**Kick-off memo: cordless robotic floor vacuum**

Our retail customers want a low-priced round robot that vacuums a room by itself, for flats with hard floors and short-pile rugs. Their buyers won't pay for mapping or for a docking station. They will return a machine that falls downstairs or gets stuck. This is a cheap product, and cost decides wherever two solutions both work. Plan for 30,000 a year.

Targets:

- Passes under furniture with 105 mm of clearance. No more than 400 mm long or wide.
- No more than 2.5 kg.
- Runs 45 minutes on a charge, at 0.2 m/s or faster.
- Ready again within 16 hours, from the 24 V adapter that we already buy. Its plug is a 5.5 x 2.1 mm barrel.
- Picks up sand of 1 mm, and holds 0.1 kg of dirt.
- Crosses door strips up to 10 mm high.
- Notices furniture at a push of no more than 5 N, and stops at stairs.
- People will pick it up by any edge, the nose included. It must survive that.

Use and care: it works daily among dust, hair and grit. The owner empties it from above and clears hair from whatever steers or rolls at the front, both without tools. A worn battery must be replaceable with one screwdriver.

We are a household-appliance moulder. Two limits apply. No mould may have more than two slides, because our toolroom can't maintain more. Assembly is by hand at benches, with screwdrivers and small presses, so nothing may need adjustment on the line.

Please come back with a layout, the main calculations and a frank list of what still has to be tested.

# The design

**What the brief comes down to**

Energy, height and grip on the floor govern this machine. I aim for 2.18 kg, or 21.4 N. The load cases are a wheel climbing a 10 mm strip, a wheel jammed at full current, the nose against a wall, and the whole weight hanging from the bumper.

**Suction alone, or a brush as well**

A driven brush cleans rugs better, but it needs a fourth motor and gearing. Fan, wheels and electronics draw about 26 W on average. Twelve sub-C nickel-cadmium cells hold 14.4 V x 2 Ah = 28.8 Wh, which lasts 66 minutes. A 10 W brush would cut that to 48 minutes, with nothing left for ageing. I leave the brush out.

The air must then lift the dirt alone. The mouth is 7.5 x 110 mm between two EPDM lips, which end 4.5 and 0.5 mm above the floor and fold over a step. At an estimated 6 l/s the air rises at 6,000,000 / 825 = 7.3 m/s. Sand of 1 mm falls at about 6.7 m/s, so the margin is thin.

**Battery ahead, fan behind**

The dust cup sits in the middle, where it lifts straight out. The 580 g battery goes ahead of the axle and the 130 g fan behind. The centre of mass then falls about 20 mm ahead of the wheels, so they carry four fifths of the weight and one caster carries the rest.

Swapping battery and fan about the axle would move the centre of mass back by about 29 mm (580 x 156 / 2180, less 130 x 208 / 2180). It would fall behind the axle, and the nose would lift.

The battery also sets the height at the front: 15.2 mm of floor and gap, 44 mm of cells, 2 mm of squeezed foam, a roof, then the main board at 68 mm.

**Wheels that follow the floor**

With fixed wheels, a rug edge that lifts the base leaves the tyres spinning. Each gear case is therefore an arm that swings about its motor's axis and lets the wheel drop 59.5 x sin 13° = 13 mm. A spring pulls with about 12 N at 33 mm from the pivot, which presses the wheel down with 12 x 33 / 59.5 = 6.7 N. The robot puts 21.4 x 0.8 / 2 = 8.6 N on each wheel, so in normal running the arm rests on its upper stop and the ride height is fixed.

**Gearing inside the wheel's shadow**

A 66 mm tyre at 0.2 m/s turns at 58 rpm. A small brushed motor gives 3 mN m at 5,200 rpm. Two stages would need about 8.7:1 each, and a 104-tooth gear at module 0.8 is 83 mm across, larger than the wheel. Three stages (12:52, 12:52, 12:48) give 75:1 and 69 rpm, or 0.24 m/s.

- Torque available: 3 mN m x 75 x 0.75 = 0.17 N m.
- Torque needed: at a grip of 0.6 a tyre pushes 8.6 x 0.6 = 5.2 N, which takes 5.2 x 0.033 = 0.17 N m. The two are equal, on guesses of grip and efficiency, so the motor's heating on rugs has to be tested.
- Jammed: 0.8 N m puts 0.8 / 0.0192 = 42 N on the last teeth. With a form factor of 0.3 that is 42 / (5.8 x 0.8 x 0.3) = 30 MPa, against a yield of about 60 MPa for acetal and 40 MPa for moist nylon. The teeth bear that until the controller stops the drive; fatigue from repeated jams needs a test.

Acetal and nylon gears alternate. The centre distances carry 0.05 to 0.15 mm extra, because nylon swells in damp air. The 6 mm steel axle runs in two sintered bronze bushes and drives the wheel through a 5 mm hexagon.

**Getting over a strip**

The base clears the floor by 13 mm. Two acetal skids reach down to 6 mm, and their 22° ramps start 13 mm ahead of the caster roller, so the nose slides up before the small roller meets the edge. The caster's stem is held in its socket by an O-ring, and the whole caster pulls out for cleaning.

On a pressed pin the roller would stay in the fork, and hair beside it would have to be picked out. The pin therefore snaps up into a groove in each leg, past a ridge that spreads the leg by 0.25 mm. That takes about 12 N a leg. With a slope of 23° and a friction of 0.2, roller and pin pull out at 2 x 12 x 0.69 = 17 N. On the floor the load pushes the pin home.

**From the floor to the rear grille**

Air passes the nozzle and a chimney in the cup, drops its dirt, and crosses an upright fleece. Eight windows of 27 x 19.5 mm give 4,200 mm², or 1.4 m/s. It leaves through the cup's floor, runs along a duct in the base to the fan's eye, and goes out at the rear. It never passes over the boards.

The 62 mm impeller at 13,000 rpm has a tip speed of 42 m/s, good for about 1 kPa shut off (half of 1.2 x 42²). Two case screws stand between the cup's ports and tie the well to the base there, so the gaskets are squeezed by 1 mm without adjustment.

Four sprung catches hold the cup with about 5.5 N against 3.2 N from the gaskets, and let go at about 11 N. What creep leaves of that hold must be measured.

**Feeling furniture and stairs**

The bumper slides 4 mm on two fixed sleeves and rocks about either one. Two sprung levers hold it out. Each spring pulls 0.65 N at 43 mm, and the bumper bears at 28 mm, so the pair gives 2 x 0.65 x 43 / 28 = 2 N, rising to about 3 N at full travel. The levers' flags work optical switches, which need no setting. A tongue and a fin on each wing keep the bumper from pitching.

Five infrared sensors watch the floor. The front one looks 33 mm ahead of the caster's contact point, which leaves 0.14 s to stop. Two sit behind the wheels, because without them the robot could back over the edge of a stair and onto someone below. They look 102 mm behind the tyres' contact points, which leaves 102 / 240 = 0.4 s.

**How the pieces are made**

At 30,000 a year the plastic parts are injection moulded.

- ABS makes the shells, housings and hubs.
- Polycarbonate makes the cup and lid, which snap together and let the owner see the dirt.
- Acetal makes catches, levers, sleeves, skids and the caster fork, because they flex or slide.
- Walls are about 2 mm and faces are drafted. The bumper and the lid need two slides each, and no mould needs more.
- Axle and caster stem are cold headed, springs are coiled from wire, tyres are pressed in natural rubber, lips and motor sleeve are cut from extruded rubber, and gaskets are die cut.

Motors, battery, bushes, pins, switches, connectors and screws are bought. The benches have neither a welder nor soldering irons. The impeller is therefore ordered with its shroud welded on ultrasonically, and the motors, bumper switches, charging jack and charge lamp with their wires soldered on, at a higher piece price.

**Wires**

The leads to the wheel motors, fan, lamp and rear floor sensors run in forks over the wheel hoods, outside the air path. The wheel motors' leads end close to the pivot axis, so they mostly twist as the arm swings. Sockets with different pin-outs have different housings. The battery's lead has 95 mm spare, to be unplugged with the pack outside its bay.

**Assembly and service**

Wheel units and fan are built on the bench. Skids, lips, nozzle and floor sensors go into the base first, then wheel units, hoods and springs, fan, levers, side panel and main board. The top shell is then plugged in and held by eight screws from below. Bumper, battery, caster and cup follow. Four screws open the battery door.

**Check against the brief**

- Size: met, 356 x 343 x 95 mm against 400 x 400 x 105 mm.
- Mass: met, 2.18 of 2.5 kg.
- 45 minutes: met with a new battery, 66 minutes. For sale in the EU, which bans cadmium in such packs, it must become nickel-metal hydride.
- 0.2 m/s: met on hard floor, 0.24 m/s. Rugs to be tested.
- 16 hours: met. 0.2 A for 14 hours puts in 1.4 times the capacity, through a 5.5 x 2.1 mm socket.
- 1 mm sand: to be tested, with 9 % margin in air speed. No sum covers rugs; if sand stays in them, a brush must go in.
- 0.1 kg of dirt: to be tested. About 0.2 l lies below the chimney's mouth, enough for grit but not for fluff. Whether fluff counts is for the buyer to say. If it does, this layout misses the target: at some 0.05 kg/l, 0.1 kg of fluff fills 2 l, and battery, fan and wheels leave no room for such a cup.
- 10 mm strips: to be tested. On a square edge the tyre needs a grip of tan 45.8° = 1.03, which only its tread lugs can give. If they slip, they must be made coarser.
- 5 N touch: met head-on, about 3 N. Glancing hits on the flanks to be tested.
- Stairs: to be tested, ahead and in reverse, on dark floors too.
- Lifting by any edge: to be tested at the bumper, with 21 N.
- Emptying and battery change: met, by hand at about 11 N and with one screwdriver for four screws.
- Hair: to be tested. The caster pulls out by hand, and its roller and pin then snap out of the fork. The pin's hold is to be tested too.
- Daily dust and grit: life not shown. Motors, gears and bushes need an endurance run.
- Getting stuck: to be tested, on rug edges and loose cords.
- Two slides, no adjustment: met. Screwdrivers and small presses alone: met only once makers are found who deliver the impeller welded and the motors, bumper switches, charging jack and charge lamp wired, and once the ferrite rings, charge lamp and fleece, which are now glued, have clips or adhesive backing.
- Cost: not costed. Parts, moulds and bench time must be priced before release.

Some weak spots remain. The mouth ends 55 mm from the centreline and the flank lies at 171 mm, so a strip of nearly 12 cm along walls stays uncleaned. That is open: unless the buyer agrees to it, a side brush must be added. The wheels have no encoders, so patterns run by time, and how much of a room they cover is to be tested. The cup lets go at half the robot's weight, so it can't serve as a handle.

The model that follows has none of the changes named above: no coarser tread lugs, no cup for fluff, no driven or side brush, no nickel-metal hydride pack, and no clips or adhesive backing in place of glue. To do next:

1. Test the rear sensors at a stair.
2. Try the roller's snap, and the tyres on a strip.
3. Ask the buyer about fluff, the strip along walls and the countries of sale.
4. Find makers for the impeller and the wired parts, and replace the glue.

All four hold up release, and so do the pricing and the other tests named above.

design.py (build123d, millimetres) builds the pieces and their assembly, and ends with product, the parts list, where each made piece names the folder of its shop programs. Its other words: bodies: what moves as one, the first standing still; joins: how the copies of a body hold; joints: a tree, each at 0 in the pose drawn; holds_by: the pair that keeps a setting, or hand, or load; stops: copies that meet at the end of a range; couples: gears, screws, belts and cables; followers: pushed along until they touch; rolls: how it runs on the floor; springs: their two ends; cables: drawn only; order: each copy with the way it comes from, and how far; show: about six seconds of the product at work; comes_out: pulls right out; along: threaded on before the wire is fixed; bends: pressed aside as the other moves; yearly: how many are made in a year; spec: the ratings, loads, sizes and flows of such a product; turn: leaves its place by turning; drives: what moves each axis; tools: tool points with their payload. Part 1 of 3:

FILE: design.py
"""V-Bot robotic floor vacuum. +x is forward, +y the robot's left, z = 0 the floor."""
import math
from functools import cache

from build123d import *


# ---------------------------------------------------------------- moulding practice
WALL = 2.2  # shells
THIN_WALL = 2  # inner mouldings
DRAFT, CORE_DRAFT = 0.7, 0.55  # degrees
BOSS_D, PILOT_D, CLEAR_D = 6, 2.3, 3.2  # for 2.9 thread-forming screws
PILOT_DEPTH, CORING_D, CORING_WEB = 10.2, 3, 1.8  # a tall boss is cored from below, up to a web under its pilot hole
SINK_D = 6.3  # countersink for ISO 7050 ST2.9
SMALL_BOSS_D, SMALL_PILOT_D, SMALL_CLEAR_D = 4.6, 1.7, 2.4  # for 2.2 thread-forming screws
EAR_D, EAR_T, SPIGOT = 9.4, 3, 1  # a screw ear, and how far its boss enters it
BOARD_T = 1.6

# ---------------------------------------------------------------- body
WIDEST_X = -15
SEAM_Z = 42
FLOOR_GAP = 13  # clears a door threshold of half an inch
FLOOR_Z = FLOOR_GAP + WALL
LAP_H, LAP_INSET, LAP_PLAY = 2.3, 1.1, 0.15  # half lap at the seam
# Level sections: height, rear end, front end, half width, fullness of the rear and of the front.
SHELL_ROWS = [
    (SEAM_Z, -186, 161, 164.5, 2.42, 2.7), (50, -185.2, 160.3, 163.5, 2.42, 2.7), (57.5, -183.4, 158.8, 161.4, 2.42, 2.68),
    (64.5, -180.6, 156.4, 158.4, 2.42, 2.65), (71, -176.6, 152.8, 154.2, 2.42, 2.61), (77.5, -170.6, 148.2, 148.2, 2.42, 2.57),
    (83.3, -162.4, 142.4, 140.2, 2.42, 2.54), (87.7, -151.6, 135, 129.6, 2.42, 2.51), (90.3, -138.6, 124.6, 116.8, 2.42, 2.48),
    (91.5, -123, 110, 102, 2.42, 2.45), (92.1, -105, 91, 85, 2.42, 2.42), (92.4, -85, 69, 66, 2.42, 2.42)]
BASE_ROWS = [
    (SEAM_Z + LAP_H, -186.1, 161.1, 164.6, 2.42, 2.7), (35, -185.7, 160.8, 164.3, 2.42, 2.7), (29, -184.8, 160.5, 163.9, 2.42, 2.7),
    (24, -182.6, 159.7, 162.9, 2.42, 2.7), (20.5, -178.8, 158, 160, 2.42, 2.7), (17.5, -173.4, 155.4, 155, 2.42, 2.7),
    (FLOOR_GAP, -163, 149.4, 145, 2.42, 2.7)]
CROWN_Z, CROWN_R = 94.3, 5000  # the pear-shaped plateau
PEAR = [(93.5, 0), (91, 25), (82, 50), (65, 72), (43, 86), (17, 92), (-10, 92.5), (-35, 86.5), (-56, 74), (-71, 57), (-82, 45.5),
        (-95, 39), (-108, 32.5), (-116, 22), (-119.5, 10), (-120, 0)]
PEAR_Z, PEAR_SLOPE, PEAR_R = 92.6, 2.2, 5  # height of that outline; run of the edge for each mm of rise; blend at its top
# Steps of the gills in plan, front to rear: inner end, outer end.
GILLS = [((-16, 120), (-27, 157)), ((-29, 117), (-49, 155.5)), ((-42.5, 114), (-72, 152)), ((-56, 111), (-95, 145.5)),
         ((-70, 107.5), (-116, 136)), ((-84, 103), (-135, 123.5)), ((-98, 98), (-151, 108)), ((-112, 91.5), (-162, 91.5)),
         ((-124, 84), (-167, 76))]
GILL_DEPTH, GILL_CREST, GILL_LAND, GILL_SLOT_W = 3.6, 0.3, 1, 1.8  # the steps have sharp edges
LENS_X, LENS_D, LENS_SEAT_Z = -93, 13, 90.5
WELL_BOSS_Z, STUB_D = 23, 5.2  # lower end of the bosses and of the sprue's stub under the cup's well
# Case screws: x, y on each side, top of the base's tower, end of the pilot hole. The last pair ties the cup's well to the base,
# between the two gaskets, and so sets their squeeze
CASE_SCREWS = [(-128, 70, 66, 86), (-62, 146, 52, 68), (54, 141, 56, 71), (-4, 30, WELL_BOSS_Z, 31.2)]
TOWER_D, TOWER_BORE = 10.6, 6.8
FLOOR_RIBS = [(-125, 0, 60), (101, 140, 32), (-155, -129, 20)]  # from x, to x, y on each side
EXHAUST_X, EXHAUST_HALF = -154, 59  # the chamber between the fan's outlet and the grille in the rear wall
GRILLE_SLOT, GRILLE_Z, GRILLE_PITCH, GRILLE_COUNT = (3, 15), 30.5, 5, 21
# Two skids lift the nose onto a step ahead of the caster; each sits in a groove under the floor
SKID_X, SKID_Y, SKID_Z, SKID_T, SKID_FLAT, SKID_ANGLE, SKID_TOP = 122.5, 26, 6, 2.4, 3, 22, FLOOR_GAP + 0.6
SKID_LENGTH = SKID_FLAT + 2 * (FLOOR_GAP - SKID_Z) / math.tan(math.radians(SKID_ANGLE))

# ---------------------------------------------------------------- side recess
RECESS_X0, RECESS_X1, RECESS_Z0, RECESS_Z1, RECESS_R = -9, 36, 21.5, 57, 3
PANEL_Y, PANEL_T, PANEL_TOP, PANEL_GROOVE = -151, 2, 63, 1.5
SWITCH_AT, JACK_AT, CHARGE_LAMP_AT, DIVIDER_X = (2.5, 38.5), (23, 34), (23, 46), 12.5

# ---------------------------------------------------------------- dust cup and its well
CUP_X, CUP_DRAFT = -2, 1.5
WELL_A, WELL_B, WELL_BOW, WELL_CORNER_R = 46, 77, (9, 10), 30  # half sizes at the top; bow of the sides and of the ends
WELL_SIDE_R = ((WELL_B - WELL_BOW[1]) ** 2 + WELL_BOW[0] ** 2) / (2 * WELL_BOW[0])
WELL_END_R = ((WELL_A - WELL_BOW[0]) ** 2 + WELL_BOW[1] ** 2) / (2 * WELL_BOW[1])
RIM_R, LEDGE_Z = 1.2, 77
LEDGE_W, WELL_FLOOR_Z = 5, 33
# Finger recesses: centre x, half sizes at the top, bow, corner radius, slope of the walls.
FINGER_RECESSES = [(44, 28, 37.5, (6.5, 3), 16, 22), (-46, 18, 31, (3, 1.5), 10, 13)]
THUMB_X, THUMB_SIZE, THUMB_Z = 61, (15, 20), 81  # the oval pad in the front recess: centre, half sizes, top
GRIP_X, GRIP_SIZE, GRIP_PITCH, GRIP_COUNT, GRIP_H = 56.5, (1.1, 12), 2.2, 4, 0.5  # its ridges
WELL_RIB_X, WELL_RIB_Y, WELL_RIB_W, WELL_RIB_PLAY = 12, 48, 2.4, 0.2  # ribs that guide the cup
CUP_WALL, CUP_PLAY, CUP_RIM_Z, CUP_BARB_Z, CUP_BARB, CUP_BARB_W = 1.8, 0.6, 87, 85.4, 0.7, 6
LID_TOP_Z, LID_R, LID_SKIRT_Z, LID_PLAY = 95, 620, 83.5, 0.7
LID_STRAP_Z, LID_EYE_Z, LID_EYE_W = 81.2, (84.5, 86.9), 36  # the strap under each eye springs over the cup's barb
LID_SEAL = (3.6, 4.7)  # insets of the rib that shuts on the cup's rim
CATCH_Y, CATCH_W, CATCH_T, CATCH_FOOT_Z, CATCH_SCREW, SHELF_Z = 52, 7.5, 1.2, 69, 10, 88.2
CATCH_REACH, CATCH_PRELOAD = 1.9, 0.6  # nose from the well's wall; flex with the cup seated
CATCH_RAMP, CATCH_LEAD = 48, 40  # degrees: the holding face from level, the lead-in from upright
CATCH_WINDOW_Z, SHUT_OFF = 92.1, 3  # top of a catch's window; degrees where steel shuts on steel
KEY_Y, KEY_D, KEY_H = -40, 4, 5  # a peg in the well lets the cup seat one way round only
PORT_OFFSET, INLET_SIZE, PORT_SIZE, PORT_LAND = 27, (7.3, 74), (10, 56), 3  # inlet ahead of the centre, outlet behind
GASKET_T, GASKET_SQUEEZE = 3, 1  # at both ports
PORT_Z = WELL_FLOOR_Z - GASKET_T + GASKET_SQUEEZE
INLET_X, OUTLET_X = CUP_X + PORT_OFFSET, CUP_X - PORT_OFFSET
CHIMNEY_Z = 72
FOAM_T = 3  # duct gasket and battery pad, squeezed to 2
FILTER_X, FILTER_T, FLEECE_T, FILTER_TOP = -18, 2, 1, CUP_RIM_Z - 0.1
FILTER_WINDOW, FILTER_BAR, FILTER_GRID = (27, 19.5), 2.5, (4, 2)
CUP_FLOOR_Z = WELL_FLOOR_Z + CUP_WALL
FILTER_Z = (CUP_FLOOR_Z + FILTER_TOP) / 2
FLEECE_SQUEEZE, FLEECE_OVER, FILTER_PLAY, GUIDE_W = 0.2, 0.4, 0.4, 4  # the fleece seals on the guides and under the lid
NIB_Z, NIB_REACH, FINGER_W, FINGER_LENGTH = CUP_FLOOR_Z + 3.2, 1, 1.9, 19  # the filter's two detents, 4 N together
FILTER_TAB = (1.6, 16, 12)  # thick, high, deep
CUP_LIFT, CUP_GATE_Y = 65, 14

# ---------------------------------------------------------------- bumper
BUMPER_ROWS = [
    (z, 2 * WIDEST_X - front, front, half, full, full) for z, front, half, full in [
        (16.5, 168.4, 172.5, 2.84), (21, 169.6, 173.3, 2.84), (25, 170, 173.6, 2.84), (29, 170, 173.4, 2.83), (33, 169.3, 172.5, 2.82),
        (36.5, 168.3, 171.3, 2.82), (40, 169.1, 171.8, 2.81), (44.5, 169.5, 171.8, 2.8), (49, 168.6, 170.8, 2.78),
        (52.5, 167.3, 169.3, 2.77), (56, 167.3, 169.1, 2.75), (60.5, 166.5, 168, 2.72), (66, 164.1, 165.4, 2.69),
        (72, 160.9, 162, 2.65), (79, 156.4, 157, 2.61), (85.5, 150.6, 150.2, 2.57), (90.3, 143.6, 141.4, 2.54),
        (92.8, 136, 131.4, 2.51), (94, 128, 120.6, 2.48), (94.6, 119, 109, 2.46)]]
BUMPER_END_X, BUMPER_Z = 41, 19.5
LIP_EDGE = [(139, 0), (137.5, 28), (131.5, 57), (120, 82), (101, 102), (80, 113.5), (61, 121.5), (48, 130), (42.8, 142), (BUMPER_END_X, 156)]
BUMPER_TRAVEL, BUMPER_ROCK = 4, 1.4
SLEEVE_X, SLEEVE_Y, SLEEVE_D, SLEEVE_TOP = 131, 80, 9, 62
ARM_Z, ARM_T, ARM_R, SLOT_PLAY = 40.3, 2.6, 9, 0.35  # the bumper's slotted arms
PEDESTAL_Z, ARM_NOTCH_Z, SLEEVE_FLAT = 38.8, 38.4, 5.5
# Each wing is guided both ways: its tongue runs under the top shell's edge, and its fin rides on a pad in the shoulder
TONGUE_X, TONGUE_Y, TONGUE_T, TONGUE_TOP = 50, 151.5, 1.7, SEAM_Z - 0.5
TONGUE_NOTCH = [(43, 149), (72, 149), (89, 142), (97, 158), (97, 170), (43, 170)]
FIN_X, FIN_Y, FIN_T, FIN_Z, FIN_ROOM = 53, 139.5, 1.4, 76, (6.2, 3.6, 0.8)  # room behind, beside and under it
LEVER_Y, LEVER_W, LEVER_T, LEVER_NOSE_R, LEVER_PIVOT_D = 108, 7, 3, 4.5, 5
LEVER_X = SLEEVE_X - 1 - ARM_R - LEVER_NOSE_R
LEVER_HOOK, LEVER_FLAG = 43, 52  # from the pivot
LEVER_POST_X = 147  # spring post
LEVER_REST_T, LEVER_REST_GAP = 1.7, 0.2  # a rib under each lever's nose keeps the lever off its switch
OPTO_Z, OPTO_PITCH, OPTO_EAR_T = 27, 19, 3.2  # slotted optical switch TCST2103

# ---------------------------------------------------------------- wheel units
WHEEL_D, WHEEL_W, TRACK, AXLE_X = 66, 16, 240, -4
AXLE_Z = WHEEL_D / 2
RIM_D, SPOKES, TREAD_LUGS, TYRE_KEY_W = 58, 6, 24, 6
STAGES = [(0.5, 12, 52), (0.6, 12, 52), (0.8, 12, 48)]  # module, teeth of the pinion, teeth of the wheel
SHIFT, BACKLASH = 0.3, 0.16  # in modules
SWELL_ROOM = [0.1, 0.05, 0.15]  # on each centre distance, for the 0.8 % that its nylon gear grows in damp air
GEAR_X = [sum(m * (a + b) / 2 for m, a, b in STAGES[:k]) + sum(SWELL_ROOM[:k]) for k in range(4)]  # motor, two pins, axle
ARM_LENGTH = GEAR_X[3]
RATIO = math.prod(b / a for _, a, b in STAGES)
PIVOT_X = AXLE_X - ARM_LENGTH
ARM_DROP = 13  # degrees
# A wheel unit's own frame: origin on the motor's face, x toward the axle, z outboard.
CASE_Y, CASE_DEPTH, CASE_TAIL_R, CASE_NOSE_R = 85, 20.3, 16, 23
COVER_Z = CASE_DEPTH + THIN_WALL
LAYERS = [(3.2, 7.2), (8, 12.5), (13.3, 19.1)]  # faces of the three gear wheels
END_PLAY = 0.2
PIN_D, PIN_LENGTH, PIN_Z = 2, 20, 1
CASE_EARS = [(-12.4, 0), (ARM_LENGTH + 14, 20), (ARM_LENGTH + 14, -20)]
SHAFT_D, SHAFT_PLAY, SHAFT_FLATS, SHAFT_TIP_D = 6, 0.04, 5, 4  # the steel axle; a hexagon drives the wheel
JOURNAL_Z, SHAFT_SHOULDER, WHEEL_SEAT_Z, SHAFT_END = 4.5, 30, 39, 41.2
CLIP_D, CLIP_T, CLIP_GROOVE_D = 7, 0.6, 3.2  # E-clip DIN 6799 3.2
CLIP_GROOVE = (WHEEL_SEAT_Z + 0.15, WHEEL_SEAT_Z + 0.2 + CLIP_T)
BUSH_D, BUSH_LENGTH, BUSH_FLANGE_D, BUSH_FLANGE_T = 9, 9, 12, 1
INNER_TRUNNION_D, OUTER_TRUNNION_D, RUNNING_PLAY = 29, 9, 0.3
WHEEL_Z = TRACK / 2 - CASE_Y
LUG_R, LUG_W, LUG_T = 33, 9, 3
MOTOR_D, MOTOR_LENGTH, MOTOR_BOSS_D, MOTOR_PITCH, MOTOR_SHAFT_D = 24.4, 30.8, 6.4, 17, 2  # 370 size
MOTOR_SHAFT_OUT, PINION_PRESS = 8.5, 0.04
MOTOR_SCREW, MOTOR_THREAD = 4, 3  # a screw enters a motor's can by 2 at most
OPENING_X = (-82, -41, 32)  # wheel opening in the base: rear, step, front
OPENING_Y = (83.8, 110, 129.5)  # inner side, step, outer side
HOOD_Z, HOOD_ARCH_R, HOOD_WALL = 58, 35.5, 1.8
HOOD_EARS = [(-90, 97, 0), (-50, 118, -90), (40, 97, 180)]  # x, y, the way to the wall
ARM_POST_X = 20
SPRING_Y, SPRING_Z = CASE_Y + LUG_T / 2, AXLE_Z + LUG_R
POST_NECK_D, POST_NECK_H, WASHER_HEAD_D = 4.8, 3, 7.4
# A spring is drawn as a tube between lug and washer, and its hooks reach about 8 further. So hooked, an arm spring presses its wheel
# down with 6.8 N of the 8.5 N that it carries, and the lever springs hold the bumper out with 2 N
ARM_SPRING = dict(wire=0.8, outer=7.6, active_coils=41, free_length=45.5, fitted_length=ARM_POST_X - PIVOT_X - LUG_W / 2 - WASHER_HEAD_D / 2)
LEVER_SPRING = dict(wire=0.35, outer=5.7, active_coils=21, free_length=18, fitted_length=LEVER_POST_X - LEVER_X - LEVER_W / 2 - WASHER_HEAD_D / 2)

# ---------------------------------------------------------------- caster
CASTER_X, TRAIL, ROLLER_D, ROLLER_W, ROLLER_PIN_D = 122, 5.5, 24, 12, 3
ROLLER_PIN_LENGTH, ROLLER_SNAP = 15, 0.3  # the pin snaps into the fork past ridges of that height
CASTER_WELL_D, CASTER_WELL_Z, SOCKET_TOP = 37, 31, 43
FORK_Z, FORK_D, STEM_D, STEM_HEAD_D, STEM_HEAD_T, STEM_TOP = 25.5, 33, 4, 7, 1.3, 46.5
RING_BORE, RING_CORD = 2.5, 1.2  # an O-ring on the stem springs out above the socket, so that the caster pulls out for cleaning
RING_GROOVE_W, RING_LEAD = 2, 0.4  # room for the ring as it passes the socket, and its lead-in at the socket's top

# ---------------------------------------------------------------- nozzle and fan
# The fan draws about 6 l/s: 8 m/s under the front lip, 7.3 m/s up the slot (1 mm sand falls at 6.7), 1.4 m/s through the filter,
# 7 m/s out of the grille. Shut off, it pulls 1 kPa. Nothing rigid hangs under the base: the mouth is two rubber lips that fold over a step.
MOUTH_SIZE, SOLE_T, SOLE_W, NOZZLE_SCREW_Y = (7.5, 110), 2.4, 21, 63
LIP_T, LIP_HEAD_W, LIP_LENGTH, LIP_SQUEEZE = 1, 4.5, 114, 0.15
FRONT_LIP_Z, FLOOR_LIP_Z = 4.5, 0.5  # their lower edges
FAN_X, FAN_Z = -108, 24  # axis, and underside of the housing
DUCT_X, DUCT_HALF, DUCT_R, DUCT_WALL, GASKET_W, GASKET_OVER = (-130, -19), 34, 8, 1.8, 6, 2.1
GUARD_BARS, GUARD_T = 5, 1.2  # across the port that lies open when the cup is out
SCROLL_R, SCROLL_H, SCROLL_START, SCROLL_END_X, SCROLL_SIDE_Y = (37, 52), 16, 139, -50, 26.2
HOUSING_EARS = [(74, 42, -90), (74, -42, 90), (8, 59.5, -98), (-10, -50, 80)]  # from the fan's axis; the way to the wall
COVER_EARS = [(-14, 56.2, -90), (50.6, -9, 170), (-29.3, -35, 50)]
IMPELLER_D, EYE_D, BLADES, BLADE_Z, DISC_Z, FAN_T = 62, 28, 7, 4.2, 11.5, 1.3
DISC_TOP, HUB_Z, IMPELLER_PRESS = DISC_Z + FAN_T + 0.2, 3.4, 0.02
FAN_MOTOR_D, FAN_MOTOR_LENGTH, FAN_BOSS_D, FAN_PITCH, FAN_SHAFT_D, FAN_SHAFT_OUT = 27.7, 32.6, 10, 16, 2.3, 13  # 365 size
# Vanes on the impeller's back draw about 0.4 l/s in at the gills and through the motor, whose 5.5 W then warm it by some 25 K.
FAN_VENT_D, FAN_VENT_GRID, VANE_R, VANE_H = 3.5, (16, 11), (13, 25), 1.8
DAMPER_T, DAMPER_H, DAMPER_GRIP = 2, 12, 0.6

# ---------------------------------------------------------------- battery and boards
CELL_D, CELL_H, CELL_ROWS, CELL_COLUMNS = 23, 44, 2, 6  # sub-C cells in their sleeve
BAY_X, BAY_SIZE = 74, (48, 140)
BAY_Z = FLOOR_Z + CELL_H + FOAM_T - 1
DOOR_SIZE, BATTERY_PAD_SIZE = (53, 145), (40, 100)
DOOR_SCREWS = [(BAY_X + dx, y) for dx in (-30.5, 30.5) for y in (-42, 42)]
POCKET_SIZE, POCKET_Z = (36, 26), 48  # beside the bay, for the battery's plug and the coil of its lead
POCKET_END = -BAY_SIZE[1] / 2 - POCKET_SIZE[1]
POCKET_Y = POCKET_END + 17  # the plug: room for a finger behind it, and its latch faces the bay
DOOR_EAR_W = 11
# JST SM wire-to-wire pair, three poles: pitch, housing, panel cut-out, the socket's nose
SM_PITCH, SM_SIZE, SM_CUT_OUT, SM_NOSE = 2.5, (10.5, 5.5), (12.4, 5.7), (8, 3.5)
SM_SHOULDER, SM_MOUTH, SM_TAIL, SM_LATCH_Z = 8, 14.5, 21.5, -6.5  # from the panel's upper face
BOARD_X, BOARD_SIZE, BOARD_Z = 86, (62, 116), 68
BOARD_HOLES = [(-26, 53), (-26, -53), (7, 53), (7, -53), (7, 0)]
BOARD_RESTS = [(7, 27), (7, -27)]
# Sockets on the main board: x, y, turn, series, pins. Each pin-out has a housing of its own, so that no plug fits a wrong kind of socket.
SOCKETS = {"left motor": (-18, 52, 0, "PH", 2), "right motor": (-18, -52, 0, "PH", 2), "fan": (-5, 52, 0, "XH", 4), "lamp": (-25, 45, 0, "PH", 3),
           "battery": (2, -42, 0, "XH", 3), "switch": (-9, -52, 0, "XH", 2), "charger": (18, -52, 0, "PH", 6),
           "left bump": (25, 25, 90, "PH", 5), "right bump": (25, -25, 90, "PH", 5),
           "front drop": (25, 0, 90, "PH", 4), "left drop": (25, 40, 90, "PH", 4), "right drop": (25, -40, 90, "PH", 4),
           "left rear drop": (12, 40, 90, "PH", 4), "right rear drop": (12, -40, 90, "PH", 4)}
LAMP_BOARD_W, LAMP_BOARD_Y, LAMP_BOARD_Z, LAMP_SCREW_Y, LAMP_SOCKET_Y = 18, (-19, 30), 83.5, 14, 23
# Drop sensors: x, y, height of the hood's mouth, heading.
DROP_SENSORS = [(149.5, 0, 18, 90), (68, 120, FLOOR_GAP + 1.5, 180), (68, -120, FLOOR_GAP + 1.5, 180),
                (-106, 100, FLOOR_GAP + 1.5, 90), (-106, -100, FLOOR_GAP + 1.5, -90)]
SENSOR_HOOD_SIZE, SENSOR_HOOD_H, SENSOR_EAR_T, SENSOR_SCREW = (20, 9.8), 9, 1.5, 15
SENSOR_BOARD_X, SENSOR_BOARD_W, SENSOR_SOCKET_X, SENSOR_PAIR_X, SENSOR_PEG = (-21, 20), 13, -14, 3.4, (10.4, 4)

# ---------------------------------------------------------------- wiring
WIRE_D, CORE_D = 1.3, 0.9  # AWG 24 for motors and supply, AWG 28 for signals
# JST plugs: pitch, end wall, thickness, offset of the pins, length inside the socket.
PLUGS = {"PH": (2, 0.15, 2.9, 0.55, 5.1), "XH": (2.5, 0.4, 4.1, 0.52, 6.5)}
SOCKET_FLOOR, SIDE_SOCKET = 0.8, (3.1, 2.3)  # seat of an upright socket; seat of a side-entry one, from its pins and over the board
LANE_Y, LANE_X, FORK_SLOT = 98, (14, -44, -67), 2.8  # wire forks on the wheel hoods
FERRITE = (9, 5, 8)  # outside, bore, length

SIDES = (1, -1)  # left, right
UP = (Align.CENTER, Align.CENTER, Align.MIN)
CUT = Mode.SUBTRACT


# ================================================================ features
def lean(height, angle=DRAFT):
    """How far a drafted face moves over that height."""
    return abs(height) * math.tan(math.radians(angle))


def both(x, y):
    """A place on the left side and its mirror image."""
    return [(x, side * y) for side in SIDES]


def post(d, foot, end, mode=Mode.ADD, draft=DRAFT):
    """A round boss or hole from height foot to height end: d across at its end, wider by the draft at its foot."""
    wide = d + 2 * lean(end - foot, draft)
    low, high = (wide, d) if end > foot else (d, wide)
    with Locations((0, 0, min(foot, end))):
        if draft:
            Cone(low / 2, high / 2, abs(end - foot), align=UP, mode=mode)
        else:
            Cylinder(d / 2, abs(end - foot), align=UP, mode=mode)


def drum(d, z0, z1, mode=Mode.ADD):
    """A plain cylinder between two heights."""
    post(d, z0, z1, mode, 0)


def turned(points, mode=Mode.ADD):
    """A half section of (radius, height) points, revolved about z at each location."""
    with BuildPart() as feature:
        with BuildSketch(Plane.XZ):
            Polygon(*points, align=None)
        revolve(axis=Axis.Z)
    add(feature.part, mode=mode)


def bore(d, mouth, end, lead=0.3, mode=CUT, taper=0):
    """A hole with a lead-in at its mouth; it is plain, or narrows by the taper."""
    turned([(0, mouth), (d / 2 + lead, mouth), (d / 2, mouth + math.copysign(lead, end - mouth)), (d / 2 - lean(end - mouth, taper), end),
            (0, end)], mode)


def pilot(d, mouth, end, mode=CUT):
    """The cored hole for a thread-forming screw: d across at half the screw's grip."""
    bore(d + 0.06, mouth, end, mode=mode, taper=CORE_DRAFT)


def countersink(face, end, mode=CUT):
    """The hole for a countersunk screw that is driven from below."""
    turned([(0, face), (SINK_D / 2, face), (CLEAR_D / 2, face + (SINK_D - CLEAR_D) / 2), (CLEAR_D / 2, end), (0, end)], mode)


def prism(sketch, foot, end, mode=Mode.ADD, draft=DRAFT):
    """The sketch at height foot, narrowing by the draft toward height end."""
    with BuildPart() as feature:
        extrude(sketch, abs(end - foot), dir=(0, 0, 1), taper=draft)
        if end < foot:
            mirror(about=Plane.XY, mode=Mode.REPLACE)
    add(feature.part.moved(Location((0, 0, foot))), mode=mode)


def plate(sketch, z0, z1, mode=Mode.ADD):
    """The sketch between two heights, with square edges."""
    prism(sketch, min(z0, z1), max(z0, z1), mode, 0)


def along_x(sketch, foot, end, mode=Mode.ADD, draft=0):
    """A sketch of y and z, drawn from one x to another; it narrows by the draft toward the end."""
    with BuildPart() as feature:
        prism(sketch, foot, end, draft=draft)
    add(feature.part.moved(Plane.YZ.location), mode=mode)


def oblong(size, at=(0, 0), r=0, grow=0):
    """Sketch of a rectangle, with round corners if r is given."""
    with BuildSketch() as sketch, Locations(at):
        if r:
            RectangleRounded(size[0] + 2 * grow, size[1] + 2 * grow, r + grow)
        else:
            Rectangle(size[0] + 2 * grow, size[1] + 2 * grow)
    return sketch.sketch


def between(x0, x1, y0, y1, r=0, grow=0):
    """Sketch of a rectangle, given by its sides."""
    return oblong((abs(x1 - x0), abs(y1 - y0)), ((x0 + x1) / 2, (y0 + y1) / 2), r, grow)


def polygon(points):
    """Sketch of a polygon that faces up."""
    area = sum(a[0] * b[1] - a[1] * b[0] for a, b in zip(points, [*points[1:], points[0]]))
    with BuildSketch() as sketch:
        Polygon(*(points if area > 0 else points[::-1]), align=None)
    return sketch.sketch


def circle(d):
    with BuildSketch() as sketch:
        Circle(d / 2)
    return sketch.sketch


def level(sketch, z):
    """The sketch as a loft section at that height."""
    return sketch.face().moved(Location((0, 0, z)))


def loop(points, z):
    """A section bounded by one smooth closed curve."""
    curve = Edge.make_spline([(x, y, z) for x, y in points], periodic=True, parameters=list(range(len(points) + 1)))
    return Face(Wire([curve]))


def oval(z, rear, front, half, full_rear, full_front, centre=WIDEST_X, first=0, count=32):
    """A rounded oblong at height z. Fullness 2 is an ellipse, higher is squarer."""
    points = []
    for k in range(first, first + count):
        c, s = math.cos(2 * math.pi * k / count), math.sin(2 * math.pi * k / count)
        reach, full = (front - centre, full_front) if c > 0 else (centre - rear, full_rear)
        r = (abs(c) ** full + abs(s) ** full) ** (-1 / full)
        points.append((centre + reach * r * c, half * r * s))
    return loop(points, z)


def even(rows, count):
    """So many rows at even steps, on a smooth curve through the given ones."""
    steps = [math.hypot(b[0] - a[0], b[3] - a[3]) for a, b in zip(rows, rows[1:])]
    rates = [[(v - u) / h for u, v in zip(a, b)] for a, b, h in zip(rows, rows[1:], steps)]
    slopes = [rates[0], *([2 * p * q / (p + q) if p * q > 0 else 0 for p, q in zip(a, b)] for a, b in zip(rates, rates[1:])), rates[-1]]
    out = []
    for i in range(count):
        s, k = i * sum(steps) / (count - 1), 0
        while k < len(steps) - 1 and s > steps[k]:
            s, k = s - steps[k], k + 1
        t, h = s / steps[k], steps[k]
        out.append([(1 + 2 * t) * (1 - t) ** 2 * a + t * (1 - t) ** 2 * h * p + t * t * (3 - 2 * t) * b + t * t * (t - 1) * h * q
                    for a, b, p, q in zip(rows[k], rows[k + 1], slopes[k], slopes[k + 1])])
    return out


def sunk(rows, depth):
    """The rows of a surface that lies so far under the given one, square to it."""
    out = []
    for k, (z, rear, front, half, *full) in enumerate(rows):
        a, b = rows[max(k - 1, 0)], rows[min(k + 1, len(rows) - 1)]
        rise = b[0] - a[0]
        runs = (b[1] - a[1], a[2] - b[2], a[3] - b[3])
        drop = depth * runs[2] / math.hypot(runs[2], rise)
        step = [(depth * math.hypot(run, rise) - drop * run) / abs(rise) for run in runs]
        out.append((z - math.copysign(1, rise) * drop, rear + step[0], front - step[1], half - step[2], *full))
    return out


def seam_line(inset):
    """The body's outline at the seam, drawn in by inset."""
    _, rear, front, half, *full = SHELL_ROWS[0]
    return oval(0, rear + inset, front - inset, half - inset, *full)


def bowed(x, a, b, bow, r, grow=0):
    """Sketch of an oblong about x, 2a by 2b, with bowed sides and round corners."""
    side_r, end_r = ((b - bow[1]) ** 2 + bow[0] ** 2) / (2 * bow[0]), ((a - bow[0]) ** 2 + bow[1] ** 2) / (2 * bow[1])
    side, end = Vector(a - side_r, 0), Vector(0, b - end_r)  # centres
    span = end - side
    turn = math.acos(((side_r - r) ** 2 + span.length ** 2 - (end_r - r) ** 2) / (2 * (side_r - r) * span.length))
    corner = side + span.normalized().rotate(Axis.Z, math.degrees(turn)) * (side_r - r)
    out = [(corner - side).normalized(), (corner - end).normalized()]
    p, m, q = (corner + way * (r + grow) for way in (out[0], (out[0] + out[1]).normalized(), out[1]))
    with BuildSketch() as sketch:
        with BuildLine():
            for u in SIDES:
                ThreePointArc((x + u * p.X, -p.Y), (x + u * (a + grow), 0), (x + u * p.X, p.Y))
                ThreePointArc((x + q.X, u * q.Y), (x, u * (b + grow)), (x - q.X, u * q.Y))
                for v in SIDES:
                    ThreePointArc(*((x + u * c.X, v * c.Y) for c in (p, m, q)))
        make_face()
    return sketch.sketch


def cup_line(inset):
    """Sketch of the outline of the cup's well, drawn in by inset."""
    return bowed(CUP_X, WELL_A, WELL_B, WELL_BOW, WELL_CORNER_R, -inset)


def dome(top, radius, mode):
    """A large sphere whose highest point is top."""
    with Locations((top[0], top[1], top[2] - radius)):
        Sphere(radius, rotation=(90, 0, 0), mode=mode)


def ears(places, z):
    """Screw ears that lie at height z; each reaches to its wall."""
    with BuildSketch() as sketch, Locations(*[Location((x, y), way) for x, y, way in places]):
        Circle(EAR_D / 2)
        Rectangle(9, EAR_D, align=(Align.MIN, Align.CENTER))
    for face in sketch.faces():
        plate(face, z, z + EAR_T)


def ear_holes(places, z):
    """In each ear the screw's hole, and a socket for the tip of its boss."""
    with Locations(*[place[:2] for place in places]):
        r = BOSS_D / 2 + 0.12
        turned([(0, z), (r + 0.25, z), (r, z + SPIGOT), (CLEAR_D / 2, z + SPIGOT), (CLEAR_D / 2, z + EAR_T), (0, z + EAR_T)], CUT)


# ================================================================ top shell
@cache
def shell_skin(depth):
    """The smooth dome of the top shell, so far under its surface."""
    rows = sunk(even(SHELL_ROWS, 22), depth)
    with BuildPart() as skin:
        loft([oval(SEAM_Z - depth, *rows[0][1:]), *(oval(*row) for row in rows[1:])])
    return skin.part


@cache
def on_skin(x, y):
    """The point of the dome above x, y and its normal."""
    face = shell_skin(0).faces().filter_by(GeomType.BSPLINE)[0]
    point, _ = face.find_intersection_points(Axis((x, y, 0), (0, 0, 1)))[0]
    return point, face.normal_at(point)


def gill_line(k, back):
    """Inner end, outer end and length direction of step k, moved toward the rear."""
    inner, outer = (Vector(*p) for p in GILLS[k])
    along = (outer - inner).normalized()
    shift = Vector(-along.Y, along.X) * back
    return inner + shift, outer + shift, along


def gill_section(k, back, step, depth):
    """An upright section of the gills' cutter: its floor follows the shoulder, lower by step."""
    inner, outer, along = gill_line(k, back)
    inner -= along * depth
    floor = []
    for part, share in ((0, 0.8), (0.3, 1), (0.55, 1), (0.75, 0.9), (0.9, 0.7), (1, 0.5)):
        point, normal = on_skin(*tuple(inner + (outer - inner) * part)[:2])
        square = along * normal.dot(along) + Vector(0, 0, normal.Z)
        deep = GILL_CREST + (step - GILL_CREST) * share if step > 0 else step
        floor.append(point - square * ((deep + depth) / square.length ** 2) - Vector(0, 0, depth * part ** 4))
    ledge = floor[-1] + along * 12 - Vector(0, 0, 1)
    corners = [floor[-1], ledge, Vector(ledge.X, ledge.Y, 102), Vector(floor[0].X, floor[0].Y, 102) - along * 4, floor[0]]
    return Wire([Edge.make_spline(floor, parameters=list(range(len(floor)))), *(Edge.make_line(a, b) for a, b in zip(corners, corners[1:]))])


def gills(depth):
    """The saw-tooth scoop of the left shoulder."""
    sections = [gill_section(0, -0.6 - depth, -1 - 2 * depth, depth)]
    for k in range(len(GILLS) - 1):
        sections += [gill_section(k, 0.4 - depth, GILL_DEPTH, depth), gill_section(k + 1, -0.3 - GILL_LAND - depth, GILL_CREST, depth)]
        sections.append(gill_section(k + 1, -0.3 - depth, GILL_CREST, depth))
    sections[-1] = gill_section(len(GILLS) - 1, depth, -1 - 2 * depth, depth)
    return Solid.make_loft(sections, ruled=True)


def pear_line(z, depth):
    """The plateau's outline at that height."""
    ring = [Vector(*p) for p in PEAR + [(x, -y) for x, y in PEAR[-2:0:-1]]]
    grow = (PEAR_Z - z) * PEAR_SLOPE - depth / 4
    ways = [(b - a).normalized() for a, b in zip([ring[-1], *ring], [*ring[1:], ring[0]])]
    return loop([(p.X + grow * w.Y, p.Y - grow * w.X) for p, w in zip(ring, ways)], z - depth)


def thumb_pad(depth):
    """The oval pad on the floor of the front finger recess, so far under its surface."""
    with BuildPart() as pad:
        for z in (LEDGE_Z - 1, THUMB_Z):
            with BuildSketch(Plane.XY.offset(z - depth)), Locations((THUMB_X, 0)):
                Ellipse(*(half - depth * 0.8 + lean(THUMB_Z - z, 15) for half in THUMB_SIZE))
        loft(ruled=True)
        if not depth:
            fillet(pad.edges().group_by(Axis.Z)[-1], 1.5)
    return pad.part


@cache
def shell_form(depth):
    """The top shell as if it were solid, so far under its surface."""
    with BuildPart() as plateau:
        loft([pear_line(90.4, depth), pear_line(CROWN_Z + 0.3, depth)], ruled=True)
        dome((0, 0, CROWN_Z - depth), CROWN_R, Mode.INTERSECT)
        fillet(plateau.faces().filter_by(GeomType.SPHERE).edges(), PEAR_R - depth)
    with BuildPart() as well:
        for x, a, b, bow, r, slope in FINGER_RECESSES:
            with BuildPart():
                prism(bowed(x, a, b, bow, r, lean(1, slope) + depth / math.cos(math.radians(slope))), CROWN_Z + 1, LEDGE_Z - depth, draft=slope)
                fillet(edges().group_by(Axis.Z)[0], 2.5 + depth)
        add(thumb_pad(depth), mode=CUT)
        prism(cup_line(-depth), CROWN_Z + 1, LEDGE_Z - depth)
        prism(cup_line(LEDGE_W - depth), LEDGE_Z, WELL_FLOOR_Z - depth, draft=CUP_DRAFT)
    with BuildPart() as form:
        add(shell_skin(depth))
        plate(oblong((2 * WELL_A, 2 * WELL_B), (CUP_X, 0), grow=8 + depth), WELL_FLOOR_Z - 12 - depth, SEAM_Z + 1)
        add(plateau.part)
        left = gills(depth)
        add([left, left.mirror(Plane.XZ), well.part], mode=CUT)
        for side in SIDES:  # ledges under the bumper's fins
            prism(between(FIN_X - FIN_ROOM[0], FIN_X + 45, side * (FIN_Y - FIN_ROOM[1]), side * 170, 2, depth + 0.1), FIN_Z + 12,
                  FIN_Z - FIN_ROOM[2] - depth, CUT)
        if not depth:
            fillet(form.faces().filter_by(GeomType.SPHERE)[0].inner_wires()[0].edges(), RIM_R)
    return form.part


def catch_places():
    """The four catches stand on the well's wall, x outward."""
    turn = math.asin(CATCH_Y / WELL_SIDE_R)
    x = WELL_A - WELL_SIDE_R * (1 - math.cos(turn))
    return [Location((CUP_X + a * x, b * CATCH_Y), b * (90 - a * (90 - math.degrees(turn)))) for a in SIDES for b in SIDES]


def catch_windows():
    """The slots in the well's wall for the catches."""
    with Locations(*catch_places()):
        prism(between(-2.6, 5.4, -CATCH_W / 2 - 1.5, CATCH_W / 2 + 1.5), LEDGE_Z - WALL - 1, CATCH_WINDOW_Z, draft=SHUT_OFF)


def panel_cheeks(foot, end):
    """The end walls of the side recess, each with a grooved post for the panel."""
    for x, way in ((RECESS_X0, -1), (RECESS_X1, 1)):
        y = PANEL_Y + PANEL_T / 2
        prism(polygon([(x, -168), (x + way * 2.4, -168), (x + way * 2.4, y - 3.6), (x + way * 3.8, y - 3.6), (x + way * 3.8, y + 3.6), (x, y + 3.6)]),
              foot, end)


def panel_groove(mouth, end):
    """The room for the side panel."""
    prism(between(RECESS_X0 - PANEL_GROOVE, RECESS_X1 + PANEL_GROOVE, PANEL_Y, PANEL_Y + PANEL_T, grow=0.1 + lean(end - mouth)), mouth, end)


def side_notch():
    """The top shell's part of the side recess."""
    with BuildPart() as notch:
        with BuildSketch(Plane.XZ.offset(-PANEL_Y + 3)) as arch:
            x0, x1, tilt = RECESS_X0 - 0.3, RECESS_X1 + 0.3, lean(RECESS_Z1 - SEAM_Z + 2, SHUT_OFF)
            Polygon((x0, SEAM_Z - 2), (x1, SEAM_Z - 2), (x1 - tilt, RECESS_Z1), (x0 + tilt, RECESS_Z1), align=None)
            fillet(arch.vertices().group_by(Axis.Y)[-1], RECESS_R)
        extrude(amount=20)
    return notch.part


def gill_slots():
    """Outlines of the slots for the fan motor's cooling air, one at the foot of each step."""
    with BuildSketch() as sketch:
        for k in range(len(GILLS) - 1):
            inner, outer, along = gill_line(k, 0.9 + GILL_SLOT_W / 2)
            for side in SIDES:
                middle = inner + (outer - inner) * 0.27
                with Locations((middle.X, side * middle.Y)):
                    SlotOverall((outer - inner).length * 0.44, GILL_SLOT_W, rotation=side * math.degrees(math.atan2(along.Y, along.X)))
    return sketch.faces()


def keeper_line():
    """Sketch of the channel that hangs round a bumper sleeve and keeps the arm down"""
    with BuildSketch() as sketch:
        add(between(-8.6, 2.5, -8.3, 8.3, 2.5))
        add(between(-6.4, 6, -6.1, 6.1, 1), mode=CUT)
    return sketch.sketch


@cache
def make_top_shell():
    with BuildPart() as fittings:  # all that hangs inside
        for x, y, foot, _ in CASE_SCREWS:
            with Locations(*both(x, y)):
                post(BOSS_D, CROWN_Z, foot)
        with Locations(*both(SLEEVE_X, SLEEVE_Y)):
            post(BOSS_D, CROWN_Z, SLEEVE_TOP)
            prism(keeper_line(), CROWN_Z, SEAM_Z, draft=CORE_DRAFT)
        with Locations(*catch_places()), Locations((CATCH_SCREW, 0)):
            post(BOSS_D, CROWN_Z, CATCH_FOOT_Z + THIN_WALL)
        with Locations(*both(LENS_X, LAMP_SCREW_Y)):
            post(SMALL_BOSS_D, CROWN_Z, LAMP_BOARD_Z + BOARD_T)
        with Locations((LENS_X, 0)):
            drum(LENS_D + 4, LENS_SEAT_Z, CROWN_Z)
        panel_cheeks(80, SEAM_Z)
        for x, y, foot, end in CASE_SCREWS:
            with Locations(*both(x, y)):
                pilot(PILOT_D, foot, end)
        with Locations(*both(SLEEVE_X, SLEEVE_Y)):
            pilot(PILOT_D, SLEEVE_TOP, 77)
        with Locations(*catch_places()), Locations((CATCH_SCREW, 0)):
            pilot(PILOT_D, CATCH_FOOT_Z + THIN_WALL, 91)
        with Locations(*both(LENS_X, LAMP_SCREW_Y)):
            pilot(SMALL_PILOT_D, LAMP_BOARD_Z + BOARD_T, 90.8)
    with BuildPart() as lap:
        plate(seam_line(LAP_INSET), SEAM_Z - 1, SEAM_Z + LAP_H + LAP_PLAY)
        plate(between(-100, 100, -100, 100), 0, 50, CUT)
        plate(between(RECESS_X0 - 3.4, RECESS_X1 + 3.4, -170, 0), 0, 50, CUT)
        plate(between(SLEEVE_X - 10, SLEEVE_X + 4, -SLEEVE_Y - 10, SLEEVE_Y + 10), 0, 50, CUT)
    with BuildPart() as hollow:
        add(shell_form(WALL))
        add(fittings.part, mode=CUT)
    with BuildPart() as openings:
        add(side_notch())
        panel_groove(SEAM_Z - 1, PANEL_TOP + 0.2)
        for slot in gill_slots():
            plate(slot, 74, CROWN_Z)
        with Locations((LENS_X, 0)):
            drum(LENS_D + 0.3, 89, CROWN_Z + 1)
        for x, size in ((INLET_X, INLET_SIZE), (OUTLET_X, PORT_SIZE)):  # ports
            plate(oblong(size, (x, 0), 2, PORT_LAND + 1.2), WELL_FLOOR_Z - 4, WELL_FLOOR_Z + 1)
        with Locations((CUP_X, CUP_GATE_Y)):  # room for the scar of the cup's gate
            drum(9, WELL_FLOOR_Z - 0.6, WELL_FLOOR_Z + 1)
        catch_windows()
    with BuildPart() as ribs:
        for side in SIDES:
            prism(oblong((WELL_RIB_W, 2 * WELL_B), (CUP_X + side * WELL_RIB_X, 0)), WELL_FLOOR_Z - 0.5, LEDGE_Z - 1.5)
            prism(oblong((2 * WELL_A, WELL_RIB_W), (CUP_X, side * WELL_RIB_Y)), WELL_FLOOR_Z - 0.5, LEDGE_Z - 1.5)
        prism(cup_line(LEDGE_W - 1), LEDGE_Z, WELL_FLOOR_Z - 1, Mode.INTERSECT, CUP_DRAFT)
        prism(cup_line(LEDGE_W + CUP_PLAY - WELL_RIB_PLAY), LEDGE_Z, WELL_FLOOR_Z - 1, CUT, CUP_DRAFT)
    with BuildPart() as shell:
        add(shell_form(0))
        add(hollow.part, mode=CUT)
        add([lap.part, openings.part], mode=CUT)
        with Locations((CUP_X, KEY_Y)):
            post(KEY_D, WELL_FLOOR_Z - 1, WELL_FLOOR_Z + KEY_H)
        add(ribs.part)
        with Locations((CUP_X, 0)):  # the sprue is clipped level with the bosses beside it
            post(STUB_D, WELL_FLOOR_Z - 1, WELL_BOSS_Z)
        with Locations(*both(FIN_X + 4, FIN_Y - 0.3)):  # pads that the fins ride on
            plate(oblong((3, 6), r=1), FIN_Z - FIN_ROOM[2] - 0.5, FIN_Z)
        with Locations((GRIP_X, 0)), GridLocations(GRIP_PITCH, 0, GRIP_COUNT, 1):
            plate(oblong(GRIP_SIZE, r=0.5), THUMB_Z - 0.5, THUMB_Z + GRIP_H)
    return shell.part


# ================================================================ bumper
@cache
def bumper_form(depth):
    """The bumper's surface closed to a solid, so far under it, with a sloping underside."""
    with BuildPart() as form:
        loft([oval(*row, first=16) for row in sunk(even(BUMPER_ROWS, 34), depth)])
        split(bisect_by=Plane((BUMPER_END_X, 0, BUMPER_Z - depth / 4), z_dir=(lean(1), 0, 1)))
    return form.part


def bumper_opening(grow=0):
    """Sketch of all that lies behind the bumper's edge."""
    edge = [(x + grow, y + grow * y / 120) for x, y in LIP_EDGE]
    with BuildSketch() as sketch:
        with BuildLine():
            Spline(*[(x, -y) for x, y in edge[:0:-1]], *edge)
            x, y = edge[-1]
            Polyline((x, y), (x, 220), (-260, 220), (-260, -220), (x, -220), (x, -y))
        make_face()
    return sketch.sketch


def bumper_slot():
    """Sketch of the slot in a bumper arm, about its sleeve: its ends are the stops, its sides leave play."""
    with BuildSketch() as sketch, Locations((BUMPER_TRAVEL / 2, 0)):
        SlotOverall(BUMPER_TRAVEL + SLEEVE_D + 0.1, SLEEVE_D + 2 * SLOT_PLAY)
    return sketch.sketch


@cache
def bumper_hollow():
    """The room inside the bumper, less its two arms, tongues and fins."""
    root = SLEEVE_X + 45
    with BuildPart() as arms:
        with BuildSketch(Plane.XY.offset(ARM_Z)):
            with Locations(*both(SLEEVE_X - 1, SLEEVE_Y)):
                Circle(ARM_R)
                Polygon((0, -ARM_R), (46, -ARM_R - 1), (46, ARM_R + 1), (0, ARM_R), align=None)
        extrude(amount=ARM_T, both=True)
        with BuildSketch(Plane.XZ):
            Polygon((SLEEVE_X - 15, ARM_Z - ARM_T / 2 + 0.2), (root, ARM_Z - ARM_T / 2 - 0.4), (root, ARM_Z + ARM_T / 2 + 0.4),
                    (SLEEVE_X - 15, ARM_Z + ARM_T / 2 - 0.2), align=None)
        extrude(amount=100, both=True, mode=Mode.INTERSECT)
    with BuildPart() as guides:  # they thicken toward the front, for draft
        reach = 60
        grow = lean(reach, CORE_DRAFT)
        for side in SIDES:
            for x, y0, y1, z0, z1 in ((TONGUE_X, TONGUE_Y, 180, TONGUE_TOP - TONGUE_T, TONGUE_TOP),
                                      (FIN_X, FIN_Y - FIN_T / 2, FIN_Y + FIN_T / 2, FIN_Z + 0.2, CROWN_Z)):
                along_x(between(side * y0, side * y1, z0, z1, grow=grow), x + reach, x, draft=CORE_DRAFT)
    with BuildPart() as hollow:
        add(bumper_form(WALL))
        add([arms.part, guides.part], mode=CUT)
    return hollow.part


@cache
def make_bumper():
    with BuildPart() as bumper:
        add(bumper_form(0))
        add(bumper_hollow(), mode=CUT)
        plate(bumper_opening(), 0, 100, CUT)
        with Locations(*both(SLEEVE_X, SLEEVE_Y)):
            plate(bumper_slot(), ARM_Z - 3, ARM_Z + 3, CUT)
    return bumper.part


# ================================================================ dust cup
def cup_inset(z):
    """How far the lower part of the cup's outside lies within the well's outline."""
    return LEDGE_W + CUP_PLAY + lean(LEDGE_Z - z, CUP_DRAFT)


def cup_form(depth):
    """The cup as if it were solid, so far under its outside."""
    step = LEDGE_Z + 0.3 + depth
    with BuildPart() as form:
        prism(cup_line(LID_PLAY + CUP_WALL + 0.1 + depth), CUP_RIM_Z + depth, step)
        prism(cup_line(cup_inset(step) + depth), step, WELL_FLOOR_Z + depth, draft=CUP_DRAFT)
    return form.part


def filter_half(z):
    """Half the cup's inner width where the filter stands."""
    r = WELL_END_R - cup_inset(z) - CUP_WALL
    return WELL_B - WELL_END_R + math.sqrt(r ** 2 - (FILTER_X - FILTER_T / 2 - CUP_X) ** 2)


FLEECE_X = FILTER_X + FILTER_T / 2
GUIDE_FACES = [(FILTER_X - FILTER_T / 2 - 0.05, -1), (FLEECE_X + FLEECE_T - FLEECE_SQUEEZE, 1)]  # x at the floor, the way to the guide
NIB_Y, NIB_X = filter_half(CUP_FLOOR_Z) - NIB_REACH, (GUIDE_FACES[0][0] - 0.5, FLEECE_X - 0.3)


def nib_windows(mode):
    """The holes in the cup's floor through which the mould forms the undersides of the nibs; they lie on the clean side of the fleece."""
    for side in SIDES:
        along_x(polygon([(side * (NIB_Y + out), z) for out, z in ((0, WELL_FLOOR_Z - 1), (1.5, WELL_FLOOR_Z - 1), (1.5, NIB_Z - 1.5), (0, NIB_Z))]),
                *NIB_X, mode)

@cache
def make_dust_cup():
    floor, half = CUP_FLOOR_Z, filter_half(CUP_FLOOR_Z)
    with BuildPart() as hollow:
        add(cup_form(CUP_WALL))
        # guides for the filter, and a nib for each of its fingers
        for x, way in GUIDE_FACES:
            for side in SIDES:
                prism(between(x, x + 2 * way, side * (half - GUIDE_W), side * WELL_B), floor, CUP_RIM_Z, CUT, CORE_DRAFT)
            prism(between(x, x + 1.3 * way, 1.5 - half, half - 1.5), floor, floor + 3, CUT, CORE_DRAFT)
        for side in SIDES:
            along_x(polygon([(side * (NIB_Y + out), z) for out, z in ((0, floor - 1), (2.2, floor - 1), (2.2, NIB_Z + 5), (0, NIB_Z + 0.3))]), *NIB_X, CUT)
        prism(oblong(INLET_SIZE, (INLET_X, 0), 2, CUP_WALL + 0.4), floor - 1, CHIMNEY_Z, CUT)
        with Locations((CUP_X, KEY_Y)):
            post(KEY_D + 2 + 2 * CUP_WALL, floor - 1, floor + KEY_H + 0.6, CUT)
    with BuildPart() as cup:
        add(cup_form(0))
        add(hollow.part, mode=CUT)
        nib_windows(CUT)
        prism(oblong(INLET_SIZE, (INLET_X, 0), 2, 0.5), WELL_FLOOR_Z - 1, CHIMNEY_Z + 1, CUT)
        plate(oblong(PORT_SIZE, (OUTLET_X, 0), 2), WELL_FLOOR_Z - 1, floor + 1, CUT)
        with Locations((CUP_X, KEY_Y)):
            post(KEY_D + 2, WELL_FLOOR_Z - 1, WELL_FLOOR_Z + KEY_H + 0.6, CUT)
        # barbs for the lid, ramped both ways
        y = WELL_B - LID_PLAY - CUP_WALL - 0.1
        with BuildSketch(Plane.YZ.offset(CUP_X)):
            Polygon((y - 1, CUP_BARB_Z - 1.3), (y - 0.2, CUP_BARB_Z - 1.3), (y + CUP_BARB, CUP_BARB_Z), (y + CUP_BARB, CUP_BARB_Z + 0.2),
                    (y - 0.2, CUP_RIM_Z - 0.1), (y - 1, CUP_RIM_Z - 0.1), align=None)
            mirror(about=Plane.YZ)
        extrude(amount=CUP_BARB_W / 2, both=True)
    return cup.part


def lid_eye(side, reach=0):
    """Sketch of the window in the lid's skirt for a barb of the cup."""
    with BuildSketch() as sketch:
        add(between(CUP_X - LID_EYE_W / 2, CUP_X + LID_EYE_W / 2, 0, side * (WELL_B + reach)))
        add(cup_line(LID_PLAY + CUP_WALL + 0.3), mode=CUT)
    return sketch.sketch


@cache
def make_cup_lid():
    with BuildPart() as seal:
        prism(cup_line(LID_SEAL[0] - 0.1), LID_TOP_Z, CUP_RIM_Z)
        prism(cup_line(LID_SEAL[1]), CUP_RIM_Z - 1, LID_TOP_Z + 1, CUT)
    with BuildSketch() as straps:
        add(cup_line(LID_PLAY + 0.1))
        add(cup_line(LID_PLAY + CUP_WALL - 0.2), mode=CUT)
        add(oblong((LID_EYE_W + 10, 2 * WELL_B), (CUP_X, 0)), mode=Mode.INTERSECT)
    with BuildPart() as hollow:
        prism(cup_line(LID_PLAY + CUP_WALL - 0.1), LID_SKIRT_Z - 1, LID_TOP_Z + 1)
        dome((CUP_X, 0, LID_TOP_Z - CUP_WALL), LID_R, Mode.INTERSECT)
        with Locations(*catch_places()):  # pads under the catches
            prism(between(-5.4, 2, -CATCH_W / 2 - 2.2, CATCH_W / 2 + 2.2), LID_TOP_Z, CUP_RIM_Z, CUT)
        add(seal.part, mode=CUT)
        for side in SIDES:  # a rib presses on the fleece's edge, whichever way round the lid is put on
            x = CUP_X + side * (CUP_X - FLEECE_X - FLEECE_T / 2 - lean(CUP_RIM_Z - CUP_FLOOR_Z, CORE_DRAFT))
            prism(between(x - 0.9, x + 0.9, -WELL_B, WELL_B), LID_TOP_Z, CUP_RIM_Z, CUT)
    with BuildPart() as lid:
        prism(cup_line(LID_PLAY), LID_SKIRT_Z, LID_TOP_Z + 1)
        dome((CUP_X, 0, LID_TOP_Z), LID_R, Mode.INTERSECT)
        fillet(lid.faces().filter_by(GeomType.SPHERE).edges(), 2)
        add(hollow.part, mode=CUT)
        with Locations(*catch_places()):
            prism(between(-3.4, 2, -CATCH_W / 2 - 0.6, CATCH_W / 2 + 0.6), LID_TOP_Z, SHELF_Z, CUT)
        for strap in straps.faces():
            plate(strap, LID_STRAP_Z, LID_SKIRT_Z)
        for side in SIDES:
            plate(lid_eye(side), *LID_EYE_Z, CUT)
    return lid.part


def make_lamp_lens():
    """Origin on the lamp board's top face."""
    z = LAMP_BOARD_Z + BOARD_T
    with BuildPart() as lens:
        with BuildSketch(Plane.XZ):
            with BuildLine():
                r, seat, top = LENS_D / 2, LENS_SEAT_Z - z, 94.2 - z
                Polyline((0, top - 2), (r - 1.6, top - 2), (r - 1.4, 0.15), (r + 0.2, 0.15), (r + 0.3, seat - 1.5), (r + 1.8, seat - 1.5),
                         (r + 1.8, seat), (r + 0.05, seat), (r, top - 0.7))
                TangentArc((0, top), (r, top - 0.7), tangent=(1, 0))
                Line((0, top), (0, top - 2))
            make_face()
        revolve(axis=Axis.Z)
    return lens.part


def make_side_panel():
    """Lies in its own XY plane with the face at z = 0; its y is the robot's z."""
    with BuildPart() as panel:
        plate(between(RECESS_X0 - PANEL_GROOVE, RECESS_X1 + PANEL_GROOVE, RECESS_Z0, PANEL_TOP, 1), -PANEL_T, 0)
        plate(between(DIVIDER_X - 0.6, DIVIDER_X + 0.6, RECESS_Z0 + 1.5, RECESS_Z1 - 1.5, 0.5), 0, 1.5)
        plate(oblong((12.9, 19.2), SWITCH_AT), -PANEL_T, 0, CUT)  # rocker switch cut-out 13 x 19
        with Locations(JACK_AT):
            drum(8.2, -PANEL_T, 0, CUT)  # panel socket 5.5 x 2.1, M8 thread
        with Locations(CHARGE_LAMP_AT):
            drum(3.1, -PANEL_T, 0, CUT)  # 3 mm LED
    return panel.part


# ================================================================ base
@cache
def base_form(depth):
    """The base as if it were solid, so far under its surface."""
    rows = sunk(even(BASE_ROWS, 16), depth)
    with BuildPart() as form:
        loft([oval(rows[0][0] + depth / 2, *rows[0][1:]), *(oval(*row) for row in rows[1:-1]),
              oval(FLOOR_GAP + depth, *(v + way * depth / 5 for v, way in zip(BASE_ROWS[-1][1:], (1, -1, -1, 0, 0))))])
    return form.part


def wheel_opening(side, grow=0):
    """Sketch of the opening for a wheel and its arm"""
    (x0, x1, x2), (y0, y1, y2) = OPENING_X, OPENING_Y
    corners = [(x0 - grow, y0 - grow), (x2 + grow, y0 - grow), (x2 + grow, y2 + grow), (x1 - grow, y2 + grow), (x1 - grow, y1 + grow),
               (x0 - grow, y1 + grow)]
    return polygon([(x, side * y) for x, y in corners])


def saddles(side, mode=CUT):
    """Seats for the two trunnions of a wheel arm"""
    for d, y in ((INNER_TRUNNION_D, OPENING_Y[0] - 1.5), (OUTER_TRUNNION_D, OPENING_Y[1] + 1.5)):
        with Locations((PIVOT_X, side * y, AXLE_Z)):
            Cylinder((d + RUNNING_PLAY) / 2, 6, rotation=(90, 0, 0), mode=mode)


def duct_line(grow=0):
    """Sketch of the outside of the suction duct's wall"""
    return between(*DUCT_X, -DUCT_HALF, DUCT_HALF, DUCT_R, grow)


def exhaust_line(grow=0):
    """Sketch of the outside of the exhaust chamber's wall, which runs on into the rear wall"""
    return between(-200, EXHAUST_X, -EXHAUST_HALF, EXHAUST_HALF, 3, grow)


def grille():
    """The exhaust slots in the rear wall"""
    for k in range(GRILLE_COUNT):
        along_x(oblong(GRILLE_SLOT, ((k - (GRILLE_COUNT - 1) / 2) * GRILLE_PITCH, GRILLE_Z), 1), -190, -170, draft=CORE_DRAFT)


def bumper_notches():
    """The gaps in the base's rim for the bumper's arms and tongues"""
    for side in SIDES:
        for line in (between(SLEEVE_X + 11, 165, side * (SLEEVE_Y - ARM_R - 2), side * (SLEEVE_Y + ARM_R + 2)),
                     polygon([(x, side * y) for x, y in TONGUE_NOTCH])):
            prism(line, SEAM_Z + LAP_H + 1, ARM_NOTCH_Z)


def pocket_line(grow=0):
    """Sketch of the pocket for the battery's plug, which opens into the bay"""
    return between(BAY_X - POCKET_SIZE[0] / 2, BAY_X + POCKET_SIZE[0] / 2, POCKET_END, 8 - BAY_SIZE[1] / 2, 3, grow)


def door_line(grow=0):
    """Sketch of the battery door with its four ears, and a tongue over the pocket"""
    with BuildSketch() as sketch:
        add(oblong(DOOR_SIZE, (BAY_X, 0), 5, grow))
        add(pocket_line((DOOR_SIZE[0] - BAY_SIZE[0]) / 2 + grow))
        with Locations(*both(BAY_X, DOOR_SCREWS[1][1])):
            SlotCenterToCenter(DOOR_SCREWS[2][0] - DOOR_SCREWS[0][0], DOOR_EAR_W + 2 * grow)
    return sketch.sketch
